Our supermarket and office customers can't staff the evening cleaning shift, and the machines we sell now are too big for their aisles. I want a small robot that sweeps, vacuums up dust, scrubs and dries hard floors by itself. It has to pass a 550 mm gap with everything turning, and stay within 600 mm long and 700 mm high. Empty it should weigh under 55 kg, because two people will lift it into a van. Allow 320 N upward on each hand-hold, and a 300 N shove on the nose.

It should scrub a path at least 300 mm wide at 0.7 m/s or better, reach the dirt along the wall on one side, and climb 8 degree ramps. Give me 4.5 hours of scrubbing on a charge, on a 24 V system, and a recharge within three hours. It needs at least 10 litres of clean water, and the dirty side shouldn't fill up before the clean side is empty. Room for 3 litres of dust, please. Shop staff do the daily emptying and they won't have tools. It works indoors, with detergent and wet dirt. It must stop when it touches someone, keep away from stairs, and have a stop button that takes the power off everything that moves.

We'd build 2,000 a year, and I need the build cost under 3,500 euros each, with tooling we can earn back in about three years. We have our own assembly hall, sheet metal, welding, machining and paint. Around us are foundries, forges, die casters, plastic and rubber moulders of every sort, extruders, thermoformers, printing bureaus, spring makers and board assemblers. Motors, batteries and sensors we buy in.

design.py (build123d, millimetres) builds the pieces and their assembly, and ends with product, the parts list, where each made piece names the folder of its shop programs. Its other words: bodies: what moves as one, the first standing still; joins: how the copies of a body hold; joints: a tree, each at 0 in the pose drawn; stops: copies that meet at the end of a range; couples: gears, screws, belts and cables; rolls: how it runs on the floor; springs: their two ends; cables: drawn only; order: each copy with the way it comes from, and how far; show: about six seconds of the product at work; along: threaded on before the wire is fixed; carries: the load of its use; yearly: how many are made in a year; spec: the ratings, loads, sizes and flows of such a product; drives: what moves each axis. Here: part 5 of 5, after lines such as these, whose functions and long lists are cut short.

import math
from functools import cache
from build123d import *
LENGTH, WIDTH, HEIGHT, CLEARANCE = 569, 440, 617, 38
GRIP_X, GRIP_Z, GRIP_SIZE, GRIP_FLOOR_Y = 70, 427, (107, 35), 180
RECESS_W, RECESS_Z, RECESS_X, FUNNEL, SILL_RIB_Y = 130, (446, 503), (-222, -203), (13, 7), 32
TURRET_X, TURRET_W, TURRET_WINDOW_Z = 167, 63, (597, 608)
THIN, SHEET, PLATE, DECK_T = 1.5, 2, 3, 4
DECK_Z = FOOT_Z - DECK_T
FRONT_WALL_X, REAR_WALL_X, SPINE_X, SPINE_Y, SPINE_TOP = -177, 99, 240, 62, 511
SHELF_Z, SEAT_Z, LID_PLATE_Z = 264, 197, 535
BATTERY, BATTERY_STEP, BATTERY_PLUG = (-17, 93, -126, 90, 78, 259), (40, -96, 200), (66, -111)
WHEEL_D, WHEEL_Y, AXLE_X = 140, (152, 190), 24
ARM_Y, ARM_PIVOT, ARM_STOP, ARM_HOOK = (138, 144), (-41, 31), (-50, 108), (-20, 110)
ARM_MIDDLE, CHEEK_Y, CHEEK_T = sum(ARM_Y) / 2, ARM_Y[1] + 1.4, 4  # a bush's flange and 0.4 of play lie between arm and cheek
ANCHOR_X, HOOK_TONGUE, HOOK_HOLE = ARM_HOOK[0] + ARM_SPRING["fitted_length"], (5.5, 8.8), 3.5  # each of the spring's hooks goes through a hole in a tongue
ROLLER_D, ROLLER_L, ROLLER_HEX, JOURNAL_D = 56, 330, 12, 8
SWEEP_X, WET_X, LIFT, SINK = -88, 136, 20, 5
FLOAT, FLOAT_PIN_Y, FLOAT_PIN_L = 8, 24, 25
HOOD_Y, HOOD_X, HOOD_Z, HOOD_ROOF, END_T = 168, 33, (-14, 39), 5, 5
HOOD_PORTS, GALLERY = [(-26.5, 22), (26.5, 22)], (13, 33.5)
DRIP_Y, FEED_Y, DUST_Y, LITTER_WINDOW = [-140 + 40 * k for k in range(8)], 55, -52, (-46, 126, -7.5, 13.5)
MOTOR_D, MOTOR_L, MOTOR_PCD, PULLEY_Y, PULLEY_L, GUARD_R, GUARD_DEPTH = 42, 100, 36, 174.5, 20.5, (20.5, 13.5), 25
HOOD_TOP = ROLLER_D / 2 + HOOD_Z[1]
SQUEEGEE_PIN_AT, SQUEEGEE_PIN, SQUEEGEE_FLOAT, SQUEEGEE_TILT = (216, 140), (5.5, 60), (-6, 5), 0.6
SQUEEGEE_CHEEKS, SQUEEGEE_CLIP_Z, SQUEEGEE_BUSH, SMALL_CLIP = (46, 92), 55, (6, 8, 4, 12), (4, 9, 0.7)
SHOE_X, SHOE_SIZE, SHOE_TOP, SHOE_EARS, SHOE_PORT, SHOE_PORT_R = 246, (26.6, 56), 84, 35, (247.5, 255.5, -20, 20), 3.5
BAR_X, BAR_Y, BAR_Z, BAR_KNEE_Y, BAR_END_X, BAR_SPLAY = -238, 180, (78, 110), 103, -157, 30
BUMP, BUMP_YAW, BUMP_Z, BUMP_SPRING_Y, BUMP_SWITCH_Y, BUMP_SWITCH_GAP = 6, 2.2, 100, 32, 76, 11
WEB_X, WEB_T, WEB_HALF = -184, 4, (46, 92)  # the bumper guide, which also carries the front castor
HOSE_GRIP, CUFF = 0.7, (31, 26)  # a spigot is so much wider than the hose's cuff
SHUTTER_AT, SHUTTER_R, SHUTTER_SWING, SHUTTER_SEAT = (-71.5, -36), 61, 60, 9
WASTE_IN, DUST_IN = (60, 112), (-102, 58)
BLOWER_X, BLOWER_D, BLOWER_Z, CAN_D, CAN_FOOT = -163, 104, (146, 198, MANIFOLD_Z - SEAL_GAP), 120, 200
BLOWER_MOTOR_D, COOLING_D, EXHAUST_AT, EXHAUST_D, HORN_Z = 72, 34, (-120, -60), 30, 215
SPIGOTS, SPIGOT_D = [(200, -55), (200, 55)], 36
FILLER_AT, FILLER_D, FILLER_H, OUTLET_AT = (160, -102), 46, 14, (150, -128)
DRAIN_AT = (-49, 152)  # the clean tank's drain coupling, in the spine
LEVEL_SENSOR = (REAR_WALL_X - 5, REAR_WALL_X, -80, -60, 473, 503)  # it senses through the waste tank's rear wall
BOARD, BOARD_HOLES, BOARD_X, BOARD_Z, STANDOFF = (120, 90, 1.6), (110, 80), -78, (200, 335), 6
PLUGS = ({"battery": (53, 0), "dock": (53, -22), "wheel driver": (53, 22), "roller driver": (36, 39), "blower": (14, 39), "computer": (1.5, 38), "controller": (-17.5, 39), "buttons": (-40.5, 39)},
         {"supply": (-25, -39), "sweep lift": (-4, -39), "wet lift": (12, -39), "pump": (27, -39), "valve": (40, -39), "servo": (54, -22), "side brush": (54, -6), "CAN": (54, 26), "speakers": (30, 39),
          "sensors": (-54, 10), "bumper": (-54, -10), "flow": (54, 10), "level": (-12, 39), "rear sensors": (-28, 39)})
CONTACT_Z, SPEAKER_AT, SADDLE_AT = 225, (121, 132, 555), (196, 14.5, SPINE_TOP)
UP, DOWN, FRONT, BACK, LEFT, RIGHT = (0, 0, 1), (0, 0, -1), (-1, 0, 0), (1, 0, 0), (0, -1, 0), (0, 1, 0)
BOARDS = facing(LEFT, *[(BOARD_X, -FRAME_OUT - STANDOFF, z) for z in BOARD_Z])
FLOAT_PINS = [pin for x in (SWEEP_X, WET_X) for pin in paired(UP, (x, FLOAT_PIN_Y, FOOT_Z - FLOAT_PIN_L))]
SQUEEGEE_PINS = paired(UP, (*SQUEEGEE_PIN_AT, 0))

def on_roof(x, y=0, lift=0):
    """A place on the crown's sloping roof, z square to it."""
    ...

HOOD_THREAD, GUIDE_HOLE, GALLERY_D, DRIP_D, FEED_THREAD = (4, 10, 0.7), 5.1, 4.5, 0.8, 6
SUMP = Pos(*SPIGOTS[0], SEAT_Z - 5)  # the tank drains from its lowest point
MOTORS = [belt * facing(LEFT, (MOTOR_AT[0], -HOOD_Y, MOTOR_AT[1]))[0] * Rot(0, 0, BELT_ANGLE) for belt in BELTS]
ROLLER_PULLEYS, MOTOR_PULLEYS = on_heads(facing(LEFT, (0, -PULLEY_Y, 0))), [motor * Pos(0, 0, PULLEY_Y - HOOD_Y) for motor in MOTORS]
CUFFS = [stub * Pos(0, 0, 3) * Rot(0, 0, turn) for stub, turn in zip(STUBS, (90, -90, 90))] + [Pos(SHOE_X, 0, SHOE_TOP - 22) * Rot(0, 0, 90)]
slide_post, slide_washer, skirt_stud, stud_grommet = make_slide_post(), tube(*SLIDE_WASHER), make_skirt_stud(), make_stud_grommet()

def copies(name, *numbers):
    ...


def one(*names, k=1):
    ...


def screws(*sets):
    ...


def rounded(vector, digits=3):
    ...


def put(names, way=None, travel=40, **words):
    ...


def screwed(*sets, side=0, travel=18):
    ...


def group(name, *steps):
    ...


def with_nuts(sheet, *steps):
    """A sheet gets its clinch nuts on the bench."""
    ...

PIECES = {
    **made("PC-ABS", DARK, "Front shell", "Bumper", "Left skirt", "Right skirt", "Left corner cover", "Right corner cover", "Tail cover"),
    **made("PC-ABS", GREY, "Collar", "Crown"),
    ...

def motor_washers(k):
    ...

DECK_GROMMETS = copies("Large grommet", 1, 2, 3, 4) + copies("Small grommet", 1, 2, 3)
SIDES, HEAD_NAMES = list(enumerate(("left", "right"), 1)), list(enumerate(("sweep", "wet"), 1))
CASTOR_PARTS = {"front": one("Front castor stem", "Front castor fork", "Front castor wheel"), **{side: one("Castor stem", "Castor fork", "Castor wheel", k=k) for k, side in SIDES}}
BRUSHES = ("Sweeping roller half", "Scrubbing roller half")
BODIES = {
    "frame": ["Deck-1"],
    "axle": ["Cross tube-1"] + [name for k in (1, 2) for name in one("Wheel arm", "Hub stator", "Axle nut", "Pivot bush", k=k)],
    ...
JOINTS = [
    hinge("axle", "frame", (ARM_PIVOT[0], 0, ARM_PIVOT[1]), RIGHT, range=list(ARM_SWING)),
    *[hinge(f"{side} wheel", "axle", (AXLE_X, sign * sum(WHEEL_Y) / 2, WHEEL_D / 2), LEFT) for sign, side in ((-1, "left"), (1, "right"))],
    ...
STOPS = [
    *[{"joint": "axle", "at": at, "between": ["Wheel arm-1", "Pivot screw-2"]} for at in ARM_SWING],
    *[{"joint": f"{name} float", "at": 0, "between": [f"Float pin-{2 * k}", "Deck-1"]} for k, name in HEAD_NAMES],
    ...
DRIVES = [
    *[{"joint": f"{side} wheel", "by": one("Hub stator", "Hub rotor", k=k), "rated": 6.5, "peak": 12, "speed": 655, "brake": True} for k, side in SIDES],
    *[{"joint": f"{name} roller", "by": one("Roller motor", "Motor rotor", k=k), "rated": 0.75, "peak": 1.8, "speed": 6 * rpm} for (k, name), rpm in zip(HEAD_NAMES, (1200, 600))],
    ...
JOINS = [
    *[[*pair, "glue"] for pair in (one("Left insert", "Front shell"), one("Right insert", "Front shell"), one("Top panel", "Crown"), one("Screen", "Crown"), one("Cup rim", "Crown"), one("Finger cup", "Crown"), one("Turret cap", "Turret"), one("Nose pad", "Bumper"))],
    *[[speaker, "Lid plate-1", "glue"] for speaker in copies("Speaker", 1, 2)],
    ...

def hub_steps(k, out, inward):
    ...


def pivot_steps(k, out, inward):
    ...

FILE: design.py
def bail_steps(k, out, inward):
    return [*[put(name, out) for name in one("Bail washer", "Bail link", "Bail screw", k=k)], *[put(name, inward, 15) for name in one("Sealing washer", "Bail nut", k=k)]]


def hose_end(k, way):
    return [put(f"Hose cuff-{k}", way), put(f"Hose clip-{k}", way)]


def set_screw(name, pulley):
    return put(name, rounded(Plane(pulley).x_dir), 12)


def head_steps(k, name, *extras, first=()):
    drive, idle = RIGHT, LEFT
    ring, pair = lambda n: one("Bearing outer ring", "Bearing inner ring", k=n), lambda piece: copies(piece, 2 * k - 1, 2 * k)
    return [
        group(f"{name} drive end", put(f"Drive plate-{k}"), put(ring(2 * k - 1), idle), put(one("Roller motor", "Motor rotor", k=k), idle), put(motor_washers(k), drive), *screwed(f"{name} roller motor")),
        group(f"{name} idle end", put(f"Idle plate-{k}"), put(ring(2 * k), drive)),
        group(f"{name} roller", put(f"Roller shaft-{k}"), put(f"{BRUSHES[k - 1]}-1", DOWN), put(f"{BRUSHES[k - 1]}-2", UP), *screwed(f"{name} roller")),
        group(f"{name} head", put(f"{name.capitalize()} hood-1"), *first, put(pair("Guide pin"), UP), put(one("Lift actuator", "Lift rod", k=k), UP), *screwed(f"{name} guide pin"),
              put(f"@{name} drive end", drive, 120), *screwed(f"{name} drive plate"), put(f"@{name} roller", idle, 380), put(f"@{name} idle end", idle), *screwed(f"{name} idle plate"),
              put(one("Roller pulley", "Motor pulley", k=k), drive), set_screw(f"Set screw M4-{k}", ROLLER_PULLEYS[k - 1]), set_screw(f"Set screw M3-{k}", MOTOR_PULLEYS[k - 1]),
              put(f"Belt-{k}", in_place="wound"),  # an endless belt, slid on together with its two pulleys
              put(f"Belt guard-{k}", drive), *screwed(f"{name} guard"), put(pair("Float spring"), UP, 100), *extras),
        # The bushes are slid onto the pins and take their places from them; only then are they screwed down
        put(f"@{name} head", DOWN, 200), put(pair("Float pin"), UP, 50), put(pair("Guide bush"), UP, 80), *screwed(f"{name} guide bush"), put(pair("E-clip"), FRONT, 20),
    ]


def slide_post(k):
    return [put(f"Slide post-{k}", path=[[0, 0, -1], [-60, 0, 0]]), put(f"Slide washer-{k}", DOWN, 10), put(screws("slide post")[k - 1], DOWN, 30)]


ORDER = [
    put("Deck-1"), put(DECK_GROMMETS, UP, 15),
    put("Cradle-1", DOWN, 80), *screwed("cradle"), put(copies("Cable saddle", 3, 4), DOWN), put("Silencer-1", DOWN), *screwed("silencer"),
    put(copies("Rear drop sensor", 1, 2), DOWN), *screwed("rear drop sensor"),
    put(copies("Castor post", 1, 2), DOWN), *screwed("castor post"), *[put(CASTOR_PARTS[side], DOWN) for _, side in SIDES],
    group("axle", put("Cross tube-1"), put("Wheel arm-1", LEFT), put("Wheel arm-2", RIGHT), *hub_steps(1, LEFT, RIGHT), *hub_steps(2, RIGHT, LEFT)),
    with_nuts("Left arm bracket"), with_nuts("Right arm bracket"), put("@left arm bracket", DOWN), put("@right arm bracket", DOWN), *screwed("arm bracket"),
    put(copies("Spring anchor", 1, 2), DOWN), *screwed("spring anchor"), *[put(f"Arm spring-{k}", path=[[-6, 0, 0], [0, inward * 4, 0], [0, 0, -120]]) for k, inward in ((1, 1), (2, -1))],
    put("@axle", path=[[-7, 0, 0], [0, 0, -150]]), *pivot_steps(1, LEFT, RIGHT), *pivot_steps(2, RIGHT, LEFT),
    group("bumper guide", put("Bumper guide-1"), put(CASTOR_PARTS["front"], DOWN), put("Castor nut-1", UP, 20), put(copies("Spring guide", 1, 2) + copies("Bump switch", 1, 2), FRONT, 60),
          put(copies("Lock nut", 1, 3), FRONT, 50), put(copies("Lock nut", 2, 4), BACK, 20)),
    put("@bumper guide", DOWN, 80), *screwed("bumper guide", travel=30), *slide_post(3),
    with_nuts("Brush bracket", put(one("Brush motor", "Brush shaft"), UP, 20), *screwed("brush motor")),
    put("@brush bracket", DOWN, 150), *screwed("brush bracket"),
    put(one("Left corner cover", "Right corner cover", "Tail cover"), DOWN, 150), *screwed("corner cover", "tail cover"),
    *head_steps(1, "sweep", put(one("Litter ramp", "Hood seal"), DOWN), first=[put("O-ring-3", UP), put("Hose stub-3", UP), *screwed("hood stub"), *hose_end(3, UP), put("Tray rail-1", FRONT, 90), *screwed("tray rail")]),
    *[group(f"{side} squeegee arm", put(f"{side.capitalize()} squeegee arm-1"), put(f"Squeegee bush-{2 * k - 1}", UP, 10), put(f"Squeegee bush-{2 * k}", DOWN, 10), put(f"Squeegee spring-{k}", BACK)) for k, side in SIDES],
    group("squeegee plate", put("Squeegee plate-1"), put(["Squeegee seal-1", *copies("Magnet", 1, 2, 3, 4)], DOWN), put(["Suction shoe-1", *copies("Squeegee pin", 1, 2)], UP), *screwed("shoe", "squeegee pin"), *hose_end(4, UP)),
    *head_steps(2, "wet", put("Feed fitting-1", UP), put("@left squeegee arm", BACK), put("@right squeegee arm", BACK), *screwed("squeegee arm"), put("@squeegee plate", DOWN, 100), put(copies("Small E-clip", 1, 2), FRONT, 15),
                first=[put("Gallery plug-1", RIGHT, 15), put("Gallery plug-2", LEFT, 15)]),
    with_nuts("Left frame", put(copies("Standoff", *range(1, 9)), RIGHT, 15), put("Edge grommet-1", LEFT, 15)), with_nuts("Right frame", put("Edge grommet-2", RIGHT, 15)),
    with_nuts("Tank seat"), with_nuts("Spine", put("Drain coupling-1", BACK), put("Lock nut-5", FRONT, 25)),
    put("@left frame", UP), put("@right frame", UP), put("Mudguard-1", LEFT, 60), put("Mudguard-2", RIGHT, 60), put(one("Pump", "Water valve", "Flow sensor", "Blower foot") + ["Port seal-6"], UP),
    *screwed("frame foot", "mudguard", "pump", "valve", "flow sensor"), put("@tank seat", UP, 100), *screwed("seat"),
    group("blower", put("Blower-1"), put("Muffler-1", UP, 60)),
    group("manifold", put("Manifold-1"), put("Port seal-5", DOWN, 120), put("@blower", DOWN, 120), put(one("Servo", "Servo shaft"), DOWN), *screwed("servo"), put("Shutter-1", UP), *screwed("shutter"), put("Shutter pad-1", UP)),
    with_nuts("Shelf", put(copies("O-ring", 1, 2), DOWN), put(copies("Hose stub", 1, 2), DOWN), *screwed("shelf stub"), *hose_end(1, DOWN), *hose_end(2, DOWN),
              put(copies("Tub cone", 1, 2, 3, 4), UP), *screwed("cone"), put("Manifold gasket-1", DOWN), put("@manifold", DOWN), *screwed("manifold"),
              put(copies("Port seal", 1, 2, 3, 4), UP)),
    put("@shelf", path=[[0, 0, 8], [-380, 0, 0]]), *screwed("shelf"),
    put("Front wall-1", FRONT, 80), *screwed("front wall"), put("Rear wall-1", BACK, 180), *screwed("rear wall"), put("Level sensor-1", FRONT),
    group("clean tank", put("Clean tank-1"), put(one("Tank outlet", "Drain outlet"), DOWN), put("Filler cap-1", UP)),
    put("@clean tank", UP, 380), put("@spine", BACK, 160), *screwed("spine foot", "spine seat", "spine top"), put(copies("Cable saddle", 1, 2), UP),
    put("Charging contacts-1", BACK), *screwed("contacts"),
    put("Collar-1", UP, 150), *screwed("collar"), put("Camera bezel-1", FRONT), put("Camera-1", FRONT), *screwed("camera"),
    put(one("Power board", "Controller board", "Roller driver"), LEFT), put(one("Computer", "Wheel driver"), RIGHT), *screwed("board", "module"),
    group("front shell", put("Front shell-1"), put("Left insert-1", RIGHT, 20), put("Right insert-1", LEFT, 20)),
    put("@front shell", (-1, 0, -0.25), 260), *screwed("front shell"),
    put("Left panel-1", LEFT, 120), put("Right panel-1", RIGHT, 120), *screwed("grip"), *screwed("panel foot", travel=140), put("Rear panel-1", BACK), *screwed("rear panel"),
    group("bumper", put("Bumper bar-1"), put(copies("Range sensor", 1, 2, 3) + copies("Drop sensor", 1, 2), FRONT), *screwed("range sensor", "drop sensor"), put("Bumper-1", FRONT), *screwed("bumper"), put("Nose pad-1", FRONT),
          put(copies("Stud grommet", 1, 2, 3), LEFT, 15), put("Right skirt-1", RIGHT), *screwed("skirt"), put(copies("Slide post", 1, 2), UP)),
    put(copies("Bumper spring", 1, 2), FRONT, 90), put("@bumper", FRONT, 250), *[put(f"Slide washer-{k}", path=[[0, 0, -22], [-14, aside, 0], [0, 0, -110]]) for k, aside in ((1, -8), (2, 8))],
    put(screws("slide post")[:2], DOWN, 130), put("Side brush-1", DOWN), *screwed("side brush"),
    put("Battery-1", UP, 480), *screwed("battery"), put("Battery plug-1", UP, 400),
    # What the user takes off on the standing robot: the squeegee drops from its magnets and slides out behind, the litter tray comes out behind the left skirt
    group("blades", put("Squeegee carrier-1"), put(copies("Magnet", 5, 6, 7, 8), UP), put("Front blade-1", FRONT), put("Front strap-1", FRONT), *screwed("front strap"),
          put("Rear blade-1", BACK), put("Rear strap-1", BACK), *screwed("rear strap")),
    put("@blades", path=[[0, 0, -5], [130, 0, 0]]), put("Litter tray-1", LEFT, 280),
    group("left skirt", put("Left skirt-1"), put(copies("Skirt stud", 1, 2, 3), RIGHT, 15)), put("@left skirt", LEFT, 60),
    group("dust cover", put("Dust cover-1"), put("Dust gasket-1", DOWN)),
    put("Dust box-1", UP, 300), put("Filter-1", UP, 280), put("Dust bag-1", UP, 260), put("@dust cover", UP),
    group("waste cover", put("Waste cover-1"), put("Waste gasket-1", DOWN)),
    group("waste tank", put("Waste tank-1"), put("Float valve-1", UP, 80), *bail_steps(1, LEFT, RIGHT), *bail_steps(2, RIGHT, LEFT),
          put("@waste cover", UP), put("Tank handle-1", UP), *screwed("handle")),
    put("@waste tank", UP, 320),
    *[put(one("Hinge foot", "Hinge leaf", k=k), UP) for k in (1, 2)], put(copies("Lid stop", 1, 2), FRONT, 30), *screwed("hinge foot"),
    group("crown", put("Crown-1"), put("Finger cup-1", DOWN, 60)),
    with_nuts("Lid plate", put("Lidar-1", UP), *screwed("lidar"), put("Turret-1", UP, 90), *screwed("turret"), put("Speaker-1", LEFT), put("Speaker-2", RIGHT),
              put("@crown", UP, 150), *screwed("crown")),
    put("@lid plate", UP, 120), *screwed("hinge leaf", travel=75),
    group("top panel", put("Top panel-1"), put(one("Stop button", "Power button"), rounded(Plane(on_roof(0)).z_dir)), put(copies("Button nut", 1, 2), rounded(-Plane(on_roof(0)).z_dir))),
    put("@top panel", UP, 80), put(one("Screen", "Cup rim"), rounded(Plane(on_roof(0)).z_dir)), put("Turret cap-1", UP),
]


def plug(board, name):
    return tuple((BOARDS[board] * Pos(*PLUGS[board][name], BOARD[2] + 7)).position)


def lead(d, *runs, finish="black rubber"):
    """A cable or hose through runs of points; each run begins with the body that carries it."""
    points = [(run[0], Vector(p)) for run in runs for p in run[1:]]
    ways = [(b - a).normalized() for (_, a), (_, b) in zip(points, points[1:])]
    return {"d": d, "finish": finish, "through": [[body, rounded(p, 1), rounded((a + b).normalized())] for (body, p), a, b in zip(points, ways[:1] + ways, ways + ways[-1:])]}


def inward(z, x=46):
    """From the left bay through the frame's window, and forward beside the battery."""
    return [(x - 22, -170, z), (x, -152, z), (x - 16, -135, z), (-24, -135, z)]


def rearward(z):
    """From the left bay through the same window, and back under the clean tank."""
    return [(40, -174, z + 14), (62, -150, z), (84, -135, z), (104, -131, z)]


def crossing(z):
    """Across the battery's front, and out into the right bay."""
    return [(-38, -112, z), (-38, 0, z), (-36, 92, z), (-14, 114, z), (20, 126, z), (36, 147, z)]


def to_lid(side, lane):
    """Up a side bay and over the clean tank, through a saddle to a loop between the lid's hinges."""
    return [(x, side * y, z) for x, y, z in ((5 - lane, 160, 410), (8 - lane, 158, 448 + lane), (40, 158, 460 + lane), (78 - lane, 157, 476 + lane), (91 - lane / 2, 151, 508), (101, 136, 520), (112 - lane, 106, 522), (140 - lane, 56, 520),
                                                 (172, 20 - lane, 517), (SADDLE_AT[0], 18 - lane, 516), (212, 18 - lane, 518))]


# Supply rails
#   battery   24 V, 40 Ah, 40 A: the 2 x 6 mm2 lead from its plug, which is the isolator, to the power board
#   dock      29 V, 20 A through F4 and an ideal diode: it charges a robot that is flat or switched off, and leaves the contacts dead; the controller senses it
#   drives    24 V behind the stop relays K1 and K2 in series; each coil runs through its own contact of the stop button, and the controller closes them
#             once a resistor has charged the drivers, and only if neither is welded. The drivers' limits keep the draw under 38 A; motor peaks come at low speed
#             F1 30 A: wheel driver; F2 25 A: roller driver; F6 15 A: blower; F5 3 A: the controller's motor and valve outputs, and two converters that start once the relays have closed:
#             5 V 2 A on the controller for the servo, and 12 V 0.5 A on the power board for the lidar, on pins of its own through the computer's lead and port
#   12 V 3 A  step-down converter on the power board, behind F3: computer, and through it screen and camera, 23 W in all
#   5 V 3 A   step-down converter on the controller, behind F3: its logic, speakers, range, drop, level and flow sensors
# Motors and sensors
#   hub motors, their encoders and brakes: wheel driver, one 7 mm hybrid lead each (15 A, 30 A peak); the brakes close without power
#   roller motors and their Hall sensors: roller driver, one 6 mm lead each (5 A, 12 A peak)
#   blower: power board (10.5 A); its speed and tacho wires go to the controller, which tells a shut float or blocked hose by the speed
#   lift actuators and their limit switches: H-bridges on the controller (0.5 A); side brush, pump and valve: its low-side switches
#   level sensor (waste tank full) and flow sensor (clean tank empty): controller, which then stops the pump and ends the task
#   servo, range and drop sensors (one serial chain), bump switches, speakers: controller; drivers and computer: its CAN bus
#   camera (USB), lidar (serial) and screen: computer
HOSE, TUBE, POWER = "grey rubber", "white plastic", "red rubber"
CUFF_ENDS = [(cuff * Pos(0, 0, CUFF[1])).position.Z for cuff in CUFFS]
CABLES = [
    lead(9, ("frame", (BATTERY_PLUG[0], BATTERY_PLUG[1] - 9, 208), (62, -146, 205), (40, -166, 202), (0, -164, 200), plug(0, "battery")), finish=POWER),
    lead(7, ("frame", (247, -20, CONTACT_Z - 14), (248, -20, 176), (240, -24, 159), (225, -38, 163), (219, -68, 170), (212, -106, 164), (196, -148, 158), (160, -172, 160), (90, -180, 166), (20, -181, 174), (-4, -168, 178), plug(0, "dock")), finish=POWER),
    lead(7, ("frame", plug(0, "wheel driver"), (-2, -164, 222), *inward(216, 52), *crossing(198), (24, 164, 196), (-6, 162, 196)), finish=POWER),
    lead(6, ("frame", plug(0, "roller driver"), (-40, -163, 256), (-14, -162, 272), (10, -160, 280), (16, -160, 293)), finish=POWER),
    lead(6, ("frame", plug(0, "blower"), (-60, -166, 256), (-36, -176, 258), (0, -178, 228), *inward(174), (-70, -128, 172), (-112, -114, 166), (-148, -84, 160), (-161, -54, 158), (BLOWER_X, -BLOWER_MOTOR_D / 2, 158)), finish=POWER),
    lead(5, ("frame", plug(0, "computer"), (-80, -166, 258), (-50, -182, 266), (0, -182, 240), *inward(206, 40), *crossing(208), (34, 166, 222), (20, 164, 290), (8, 162, 316), (-7, 162, 322))),
    lead(6, ("frame", plug(0, "controller"), (-100, -163, 268), plug(1, "supply"))),
    lead(4, ("frame", plug(1, "CAN"), (-10, -172, 368), (6, -176, 362), (8, -170, 356))),
    lead(4, ("frame", (60, -160, 293), (62, -162, 262), (50, -166, 236), (36, -152, 226), (20, -135, 224), (-24, -135, 222), *crossing(217), (26, 164, 216), (-6, 162, 216))),
    lead(4, ("frame", (-40, 162, 238), (-40, 162, 264), (-40, 162, 290))),
    lead(7, ("axle", (AXLE_X, 9 - ARM_Y[0], WHEEL_D / 2), (AXLE_X, -114, 69)), ("frame", (AXLE_X, -76, 69.5), (AXLE_X, -50, 70.7), (AXLE_X, 0, 70), (AXLE_X, 50, 70.7), (22, 84, 70), (14, 107, 82), (8, 117, 112), (8, 118, 135), (11, 121, 156),
                                                                                       (26, 140, 177), (23, 162, 184), (-6, 162, 184))),
    lead(7, ("axle", (AXLE_X, ARM_Y[0] - 9, WHEEL_D / 2), (30, 114, 69), (39, 100, 82)), ("frame", (40, 100, 99), (31, 116, 119), (28, 118, 135), (30, 124, 154), (32, 148, 166), (18, 164, 169), (-6, 162, 170))),
    lead(6, ("frame", (30, -160, 293), (30, -172, 250), (14, -180, 186), *inward(162), (-50, -112, 160), (-66, -74, 158), (-100, -36, 158), (-116, 4, 158), (-128, 36, 154), (-138, 46, 142), (-139, 46, 130)),
         ("sweep head", (-133, 42, 98), (-129, 50, 84), (MOTORS[0].position.X, HOOD_Y - MOTOR_L, 81))),
    lead(6, ("frame", (44, -160, 293), (42, -178, 240), *rearward(184), (116, -92, 186), (146, -62, 187), (158, 0, 186), (164, 42, 166), (171, 55, 146), (172, 56, 133)),
         ("wet head", (172, 47, 98), (175, 52, 84), (MOTORS[1].position.X, HOOD_Y - MOTOR_L, 81))),
    lead(4, ("frame", plug(1, "sweep lift"), (-78, -170, 282), (-40, -178, 276), (4, -174, 232), *inward(197, 52), (-54, -116, 194), (-56, -60, 184)), ("sweep actuator", (-78, -30, 178), (SWEEP_X, -14, 178))),
    lead(4, ("frame", plug(1, "wet lift"), (-60, -170, 282), (-20, -180, 276), (30, -182, 224), *rearward(176), (108, -70, 178)), ("wet actuator", (118, -30, 178), (WET_X, -14, 178))),
    lead(4, ("frame", plug(1, "pump"), (-44, -170, 284), (0, -172, 274), (36, -184, 220), *rearward(168), (134, -134, 158), (163, -122, 148))),
    lead(4, ("frame", plug(1, "valve"), (-28, -170, 286), (10, -176, 274), (44, -186, 216), *rearward(160), (128, -119, 152), (153, -102, 149), (157, -70, 146), (155, -52, 146), (160, -43, 146))),
    lead(3, ("frame", plug(1, "servo"), (-8, -170, 314), (-4, -184, 280), (8, -184, 240), *inward(228, 30), (-58, -118, 222), (-69, -88, 210), (SHUTTER_AT[0], SHUTTER_AT[1] - 30, 206))),
    lead(4, ("frame", plug(1, "side brush"), (-8, -174, 328), (2, -188, 280), (10, -186, 200), *inward(157, 58), (-42, -112, 150), (-48, 0, 148), (-52, 100, 148), (-80, 120, 148), (-120, 106, 150), (-139, 66, 148), (-143, 52, 140), (-144, 52, 128),
             (-156, 60, 112), (-163, 70, 84), (-174, 74, 66))),
    lead(4, ("frame", plug(1, "sensors"), (-142, -166, 338), (-152, -164, 300), (-152, -164, 180), (-162, -160, 148), (-178, -144, 144), (-170, -116, 146), (-146, -102, 145), (-143, -100, 129), (-160, -104, 117)),
         ("bumper", (-196, -112, 112), (-218, -116, 115), (-229, -122, 113), (-228, -130, 103))),
    lead(3, ("bumper", (-235, -123, 80), (-242, -108, 74), (-244, -95, 70))),
    lead(3, ("bumper", (-244, -73, 70), (-244, -48, 74), (-244, -26, 80))),
    lead(3, ("bumper", (-244, 26, 80), (-244, 48, 74), (-244, 73, 70))),
    lead(3, ("bumper", (-244, 95, 70), (-242, 108, 74), (-235, 123, 80))),
    lead(3, ("frame", plug(1, "bumper"), (-140, -170, 322), (-147, -168, 290), (-147, -168, 180), (-160, -165, 145), (-183, -146, 141), (-174, -110, 141), (-150, -96, 143), (-146, -94, 129), (-152, -88, 112), (-162, -78, 102), (-175, -BUMP_SWITCH_Y, BUMP_Z))),
    lead(3, ("frame", (-175, 2 - BUMP_SWITCH_Y, BUMP_Z), (-163, -68, 100), (-160, -44, 102), (-160, 44, 102), (-164, 69, 100), (-175, BUMP_SWITCH_Y - 2, BUMP_Z))),
    lead(3, ("frame", plug(1, "rear sensors"), (-96, -174, 372), (-20, -180, 356), (22, -186, 290), (50, -188, 212), *rearward(157), (130, -139, 152), (186, -139, 151), (201, -136, 146), (205, -135, 135), (205, -132, 124), (206, -121, 122), (211, -116, 125))),
    lead(3, ("frame", (219, -105, 126), (218, -70, 127), (217, 0, 127), (218, 70, 127), (219, 105, 126))),
    lead(3, ("frame", plug(1, "flow"), (-8, -176, 342), (18, -186, 290), (46, -188, 228), *rearward(190), (128, -110, 186), (176, -76, 180), (186, -44, 176), (190, -17, 164))),
    lead(3, ("frame", plug(1, "level"), (-80, -168, 380), (-20, -168, 388), *to_lid(-1, -6)[:4], (93, -146, 488), (96.5, -120, 490), (96.5, LEVEL_SENSOR[2], 490))),
    lead(5, ("frame", (-110, 162, 390), (-126, 162, 412), (-160, 157, 424), (-181, 141, 426), (-189, 100, 426), (-188, 30, 428), (-184, 3, 438), (-183, 0, RECESS_Z[0] + 10))),
    lead(5, ("frame", (-7, 162, 366), (6, 162, 380), *to_lid(1, 0)), ("lid", (222, 17, 529), (215, 17, 541), (206, 34, 548), (190, 48, 552), (150, 48, 558), (100, 50, 563), (60, 64, 560), (0, 65, 547), (-48, 62, 543))),
    lead(5, ("frame", (-14, 162, 390), *to_lid(1, 7)), ("lid", (221, 4, 524), (210, -1, 529), (192, -6, 528), (182, -11, 529), (TURRET_X + 12, -12, LID_PLATE_Z + SHEET))),
    lead(5, ("frame", plug(0, "buttons"), (-120, -166, 262), (-142, -160, 290), (-144, -158, 370), (-120, -160, 394), (-20, -166, 392), *to_lid(-1, 0)), ("lid", (222, -17, 529), (215, -17, 541), (206, -34, 548), (192, -50, 550), (174, -58, 550), (164, -72, 552), (161, -82, 558))),
    lead(4, ("lid", (156, -84, 557), (138, -78, 546), (130, -42, 544), (130, 42, 544), (138, 78, 546), (156, 84, 557))),
    lead(3, ("frame", plug(1, "speakers"), (-36, -162, 386), (-12, -158, 392), *to_lid(-1, 7)), ("lid", (222, -10, 530), (213, -10, 544), (206, -32, 556), (190, -48, 558), (150, -54, 556), (136, -80, 550), (124, -116, 555), (SPEAKER_AT[0] + 2, -SPEAKER_AT[1] - SHEET, SPEAKER_AT[2]))),
    lead(3, ("lid", (SPEAKER_AT[0] - 2, -SPEAKER_AT[1] - SHEET, SPEAKER_AT[2]), (117, -118, 553), (110, -84, 543), (108, 0, 541), (110, 84, 543), (118, 118, 553), (SPEAKER_AT[0], SPEAKER_AT[1] + SHEET, SPEAKER_AT[2]))),
    lead(30, ("squeegee", (SHOE_X, 0, CUFF_ENDS[3]), (SHOE_X - 2, 0, CUFF_ENDS[3] + 6)),
         ("frame", (232, 1, 140), (221, 40, 168), (182, 104, 172), (130, 123, 174), (84, 118, 184), (62, 113, 212), (*WASTE_IN, CUFF_ENDS[1])), finish=HOSE),
    lead(30, ("sweep head", (SWEEP_X, -DUST_Y, CUFF_ENDS[2]), (SWEEP_X - 0.5, -DUST_Y, CUFF_ENDS[2] + 10)), ("frame", (SWEEP_X - 3, 1 - DUST_Y, 140), (-96, 57, 190), (-101, 58, 218), (*DUST_IN, CUFF_ENDS[0])), finish=HOSE),
    lead(6, ("frame", (*OUTLET_AT, SEAT_Z - 10), (150, -126, 172), (154, -114, 161), (163, -108, 160)), finish=TUBE),
    lead(6, ("frame", (188, -70, 156), (192, -46, 156), (197, -17, 154)), finish=TUBE),
    lead(6, ("frame", (184, 4, 156), (171, -1, 157), (166, -17, 158)), finish=TUBE),
    lead(10, ("frame", (*SPIGOTS[0], SUMP.position.Z - 14), (205, -53, 161), (SPINE_X + SHEET - 18, *DRAIN_AT)), finish=TUBE),
    lead(6, ("frame", (155, -34, 160), (140, -40, 164)), ("wet head", (126, -52, 146), (WET_X - GALLERY[0], -FEED_Y, 126), (WET_X - GALLERY[0], -FEED_Y, HOOD_TOP + 8)), finish=TUBE),
]

FLOWS = [
    {"of": "water", "bar": 0.5, "in": [WET_X - GALLERY[0], -FEED_Y, HOOD_TOP + 2], "out": [WET_X - GALLERY[0], DRIP_Y[4], ROLLER_D / 2 + GALLERY[1] - 3.5], "bore": DRIP_D},
    {"of": "air", "bar": 0.16, "in": [*WASTE_IN, SHELF_Z - 24], "out": [BLOWER_X, 0, BLOWER_Z[2] - 4], "open": {"shutter": 0}, "shut": {"shutter": SHUTTER_SWING}},
]
ROLL = 600
product = {
    "name": "Autonomous floor scrubber-dryer robot",
    "yearly": 2000,
    "pieces": PIECES,
    "bodies": BODIES,
    "joins": JOINS,
    "joints": JOINTS,
    "stops": STOPS,
    "couples": [{"follows": f"{name} rotor", "drive": f"{name} roller", "between": one("Motor pulley", "Roller pulley", k=k), "belt": f"Belt-{k}"} for k, name in HEAD_NAMES],
    "springs": [
        *[{"copy": f"Arm spring-{k}", "from": ["axle", [ARM_HOOK[0], y, ARM_HOOK[1]]], "to": ["frame", [ANCHOR_X, y, ARM_HOOK[1]]]} for k, y in ((1, -ARM_MIDDLE), (2, ARM_MIDDLE))],
        *[{"copy": f"Float spring-{k}", "from": [f"{HEAD_NAMES[k > 2][1]} actuator", rounded(p.position)], "to": ["frame", [p.position.X, p.position.Y, DECK_Z]]} for k, p in enumerate(FLOAT_PINS, 1)],
        *[{"copy": f"Squeegee spring-{k}", "from": ["squeegee", [p.position.X, p.position.Y, SQUEEGEE_CLIP_Z + SMALL_CLIP[2]]], "to": ["wet head", [p.position.X, p.position.Y, SQUEEGEE_CHEEKS[1] - SHEET - 1]]} for k, p in enumerate(SQUEEGEE_PINS, 1)],
        *[{"copy": f"Bumper spring-{k}", "from": ["bumper", [BAR_X + SHEET, y, BUMP_Z]], "to": ["frame", [WEB_X, y, BUMP_Z]]} for k, y in ((1, -BUMP_SPRING_Y), (2, BUMP_SPRING_Y))],
    ],
    "rolls": {"along": list(FRONT), "wheels": [[f"{side} wheel", f"Tyre-{k}"] for k, side in SIDES] + [[f"{name} castor wheel", parts[2]] for name, parts in CASTOR_PARTS.items()]},
    "drives": DRIVES,
    "cables": CABLES,
    "order": ORDER,
    "show": [
        {"move": {"sweep lift": LIFT, "wet lift": LIFT, "squeegee.slide": SQUEEGEE_FLOAT[0], "shutter": SHUTTER_SWING}, "seconds": 0.5},
        {"move": {"sweep lift": 0, "roll": ROLL / 2, "side brush": 1080, "sweep roller": 2160}, "seconds": 1.5},
        {"move": {"wet lift": -FLOAT / 2, "wet float": FLOAT / 2, "squeegee.slide": 0, "shutter": 0}, "seconds": 0.5},
        {"move": {"roll": ROLL, "side brush": 2160, "sweep roller": 4320, "wet roller": 1800}, "seconds": 2, "steady": True},
        {"move": {"lid": 75}, "seconds": 1},
        {"move": {"lid": 0}, "seconds": 1},
    ],
    "carries": [{"on": ["Clean tank-1"], "newtons": 113}, {"on": ["Waste tank-1"], "newtons": 95}],
    # The mean draw in scrubbing: wheels 40 W, roller 45, blower at a third of its power 85, water 8, electronics 32
    "spec": {"size": [LENGTH, WIDTH, HEIGHT], "grams": 48000, "volts": 24, "watts": 210, "run_hours": 4.5, "flows": FLOWS,
             "loads": [{"on": "Left panel-1", "newtons": 320, "way": list(UP), "at": [GRIP_X, -GRIP_FLOOR_Y - 10, GRIP_Z + GRIP_SIZE[1] / 2]}, {"on": "Bumper-1", "newtons": 300, "way": list(BACK)}]},
}
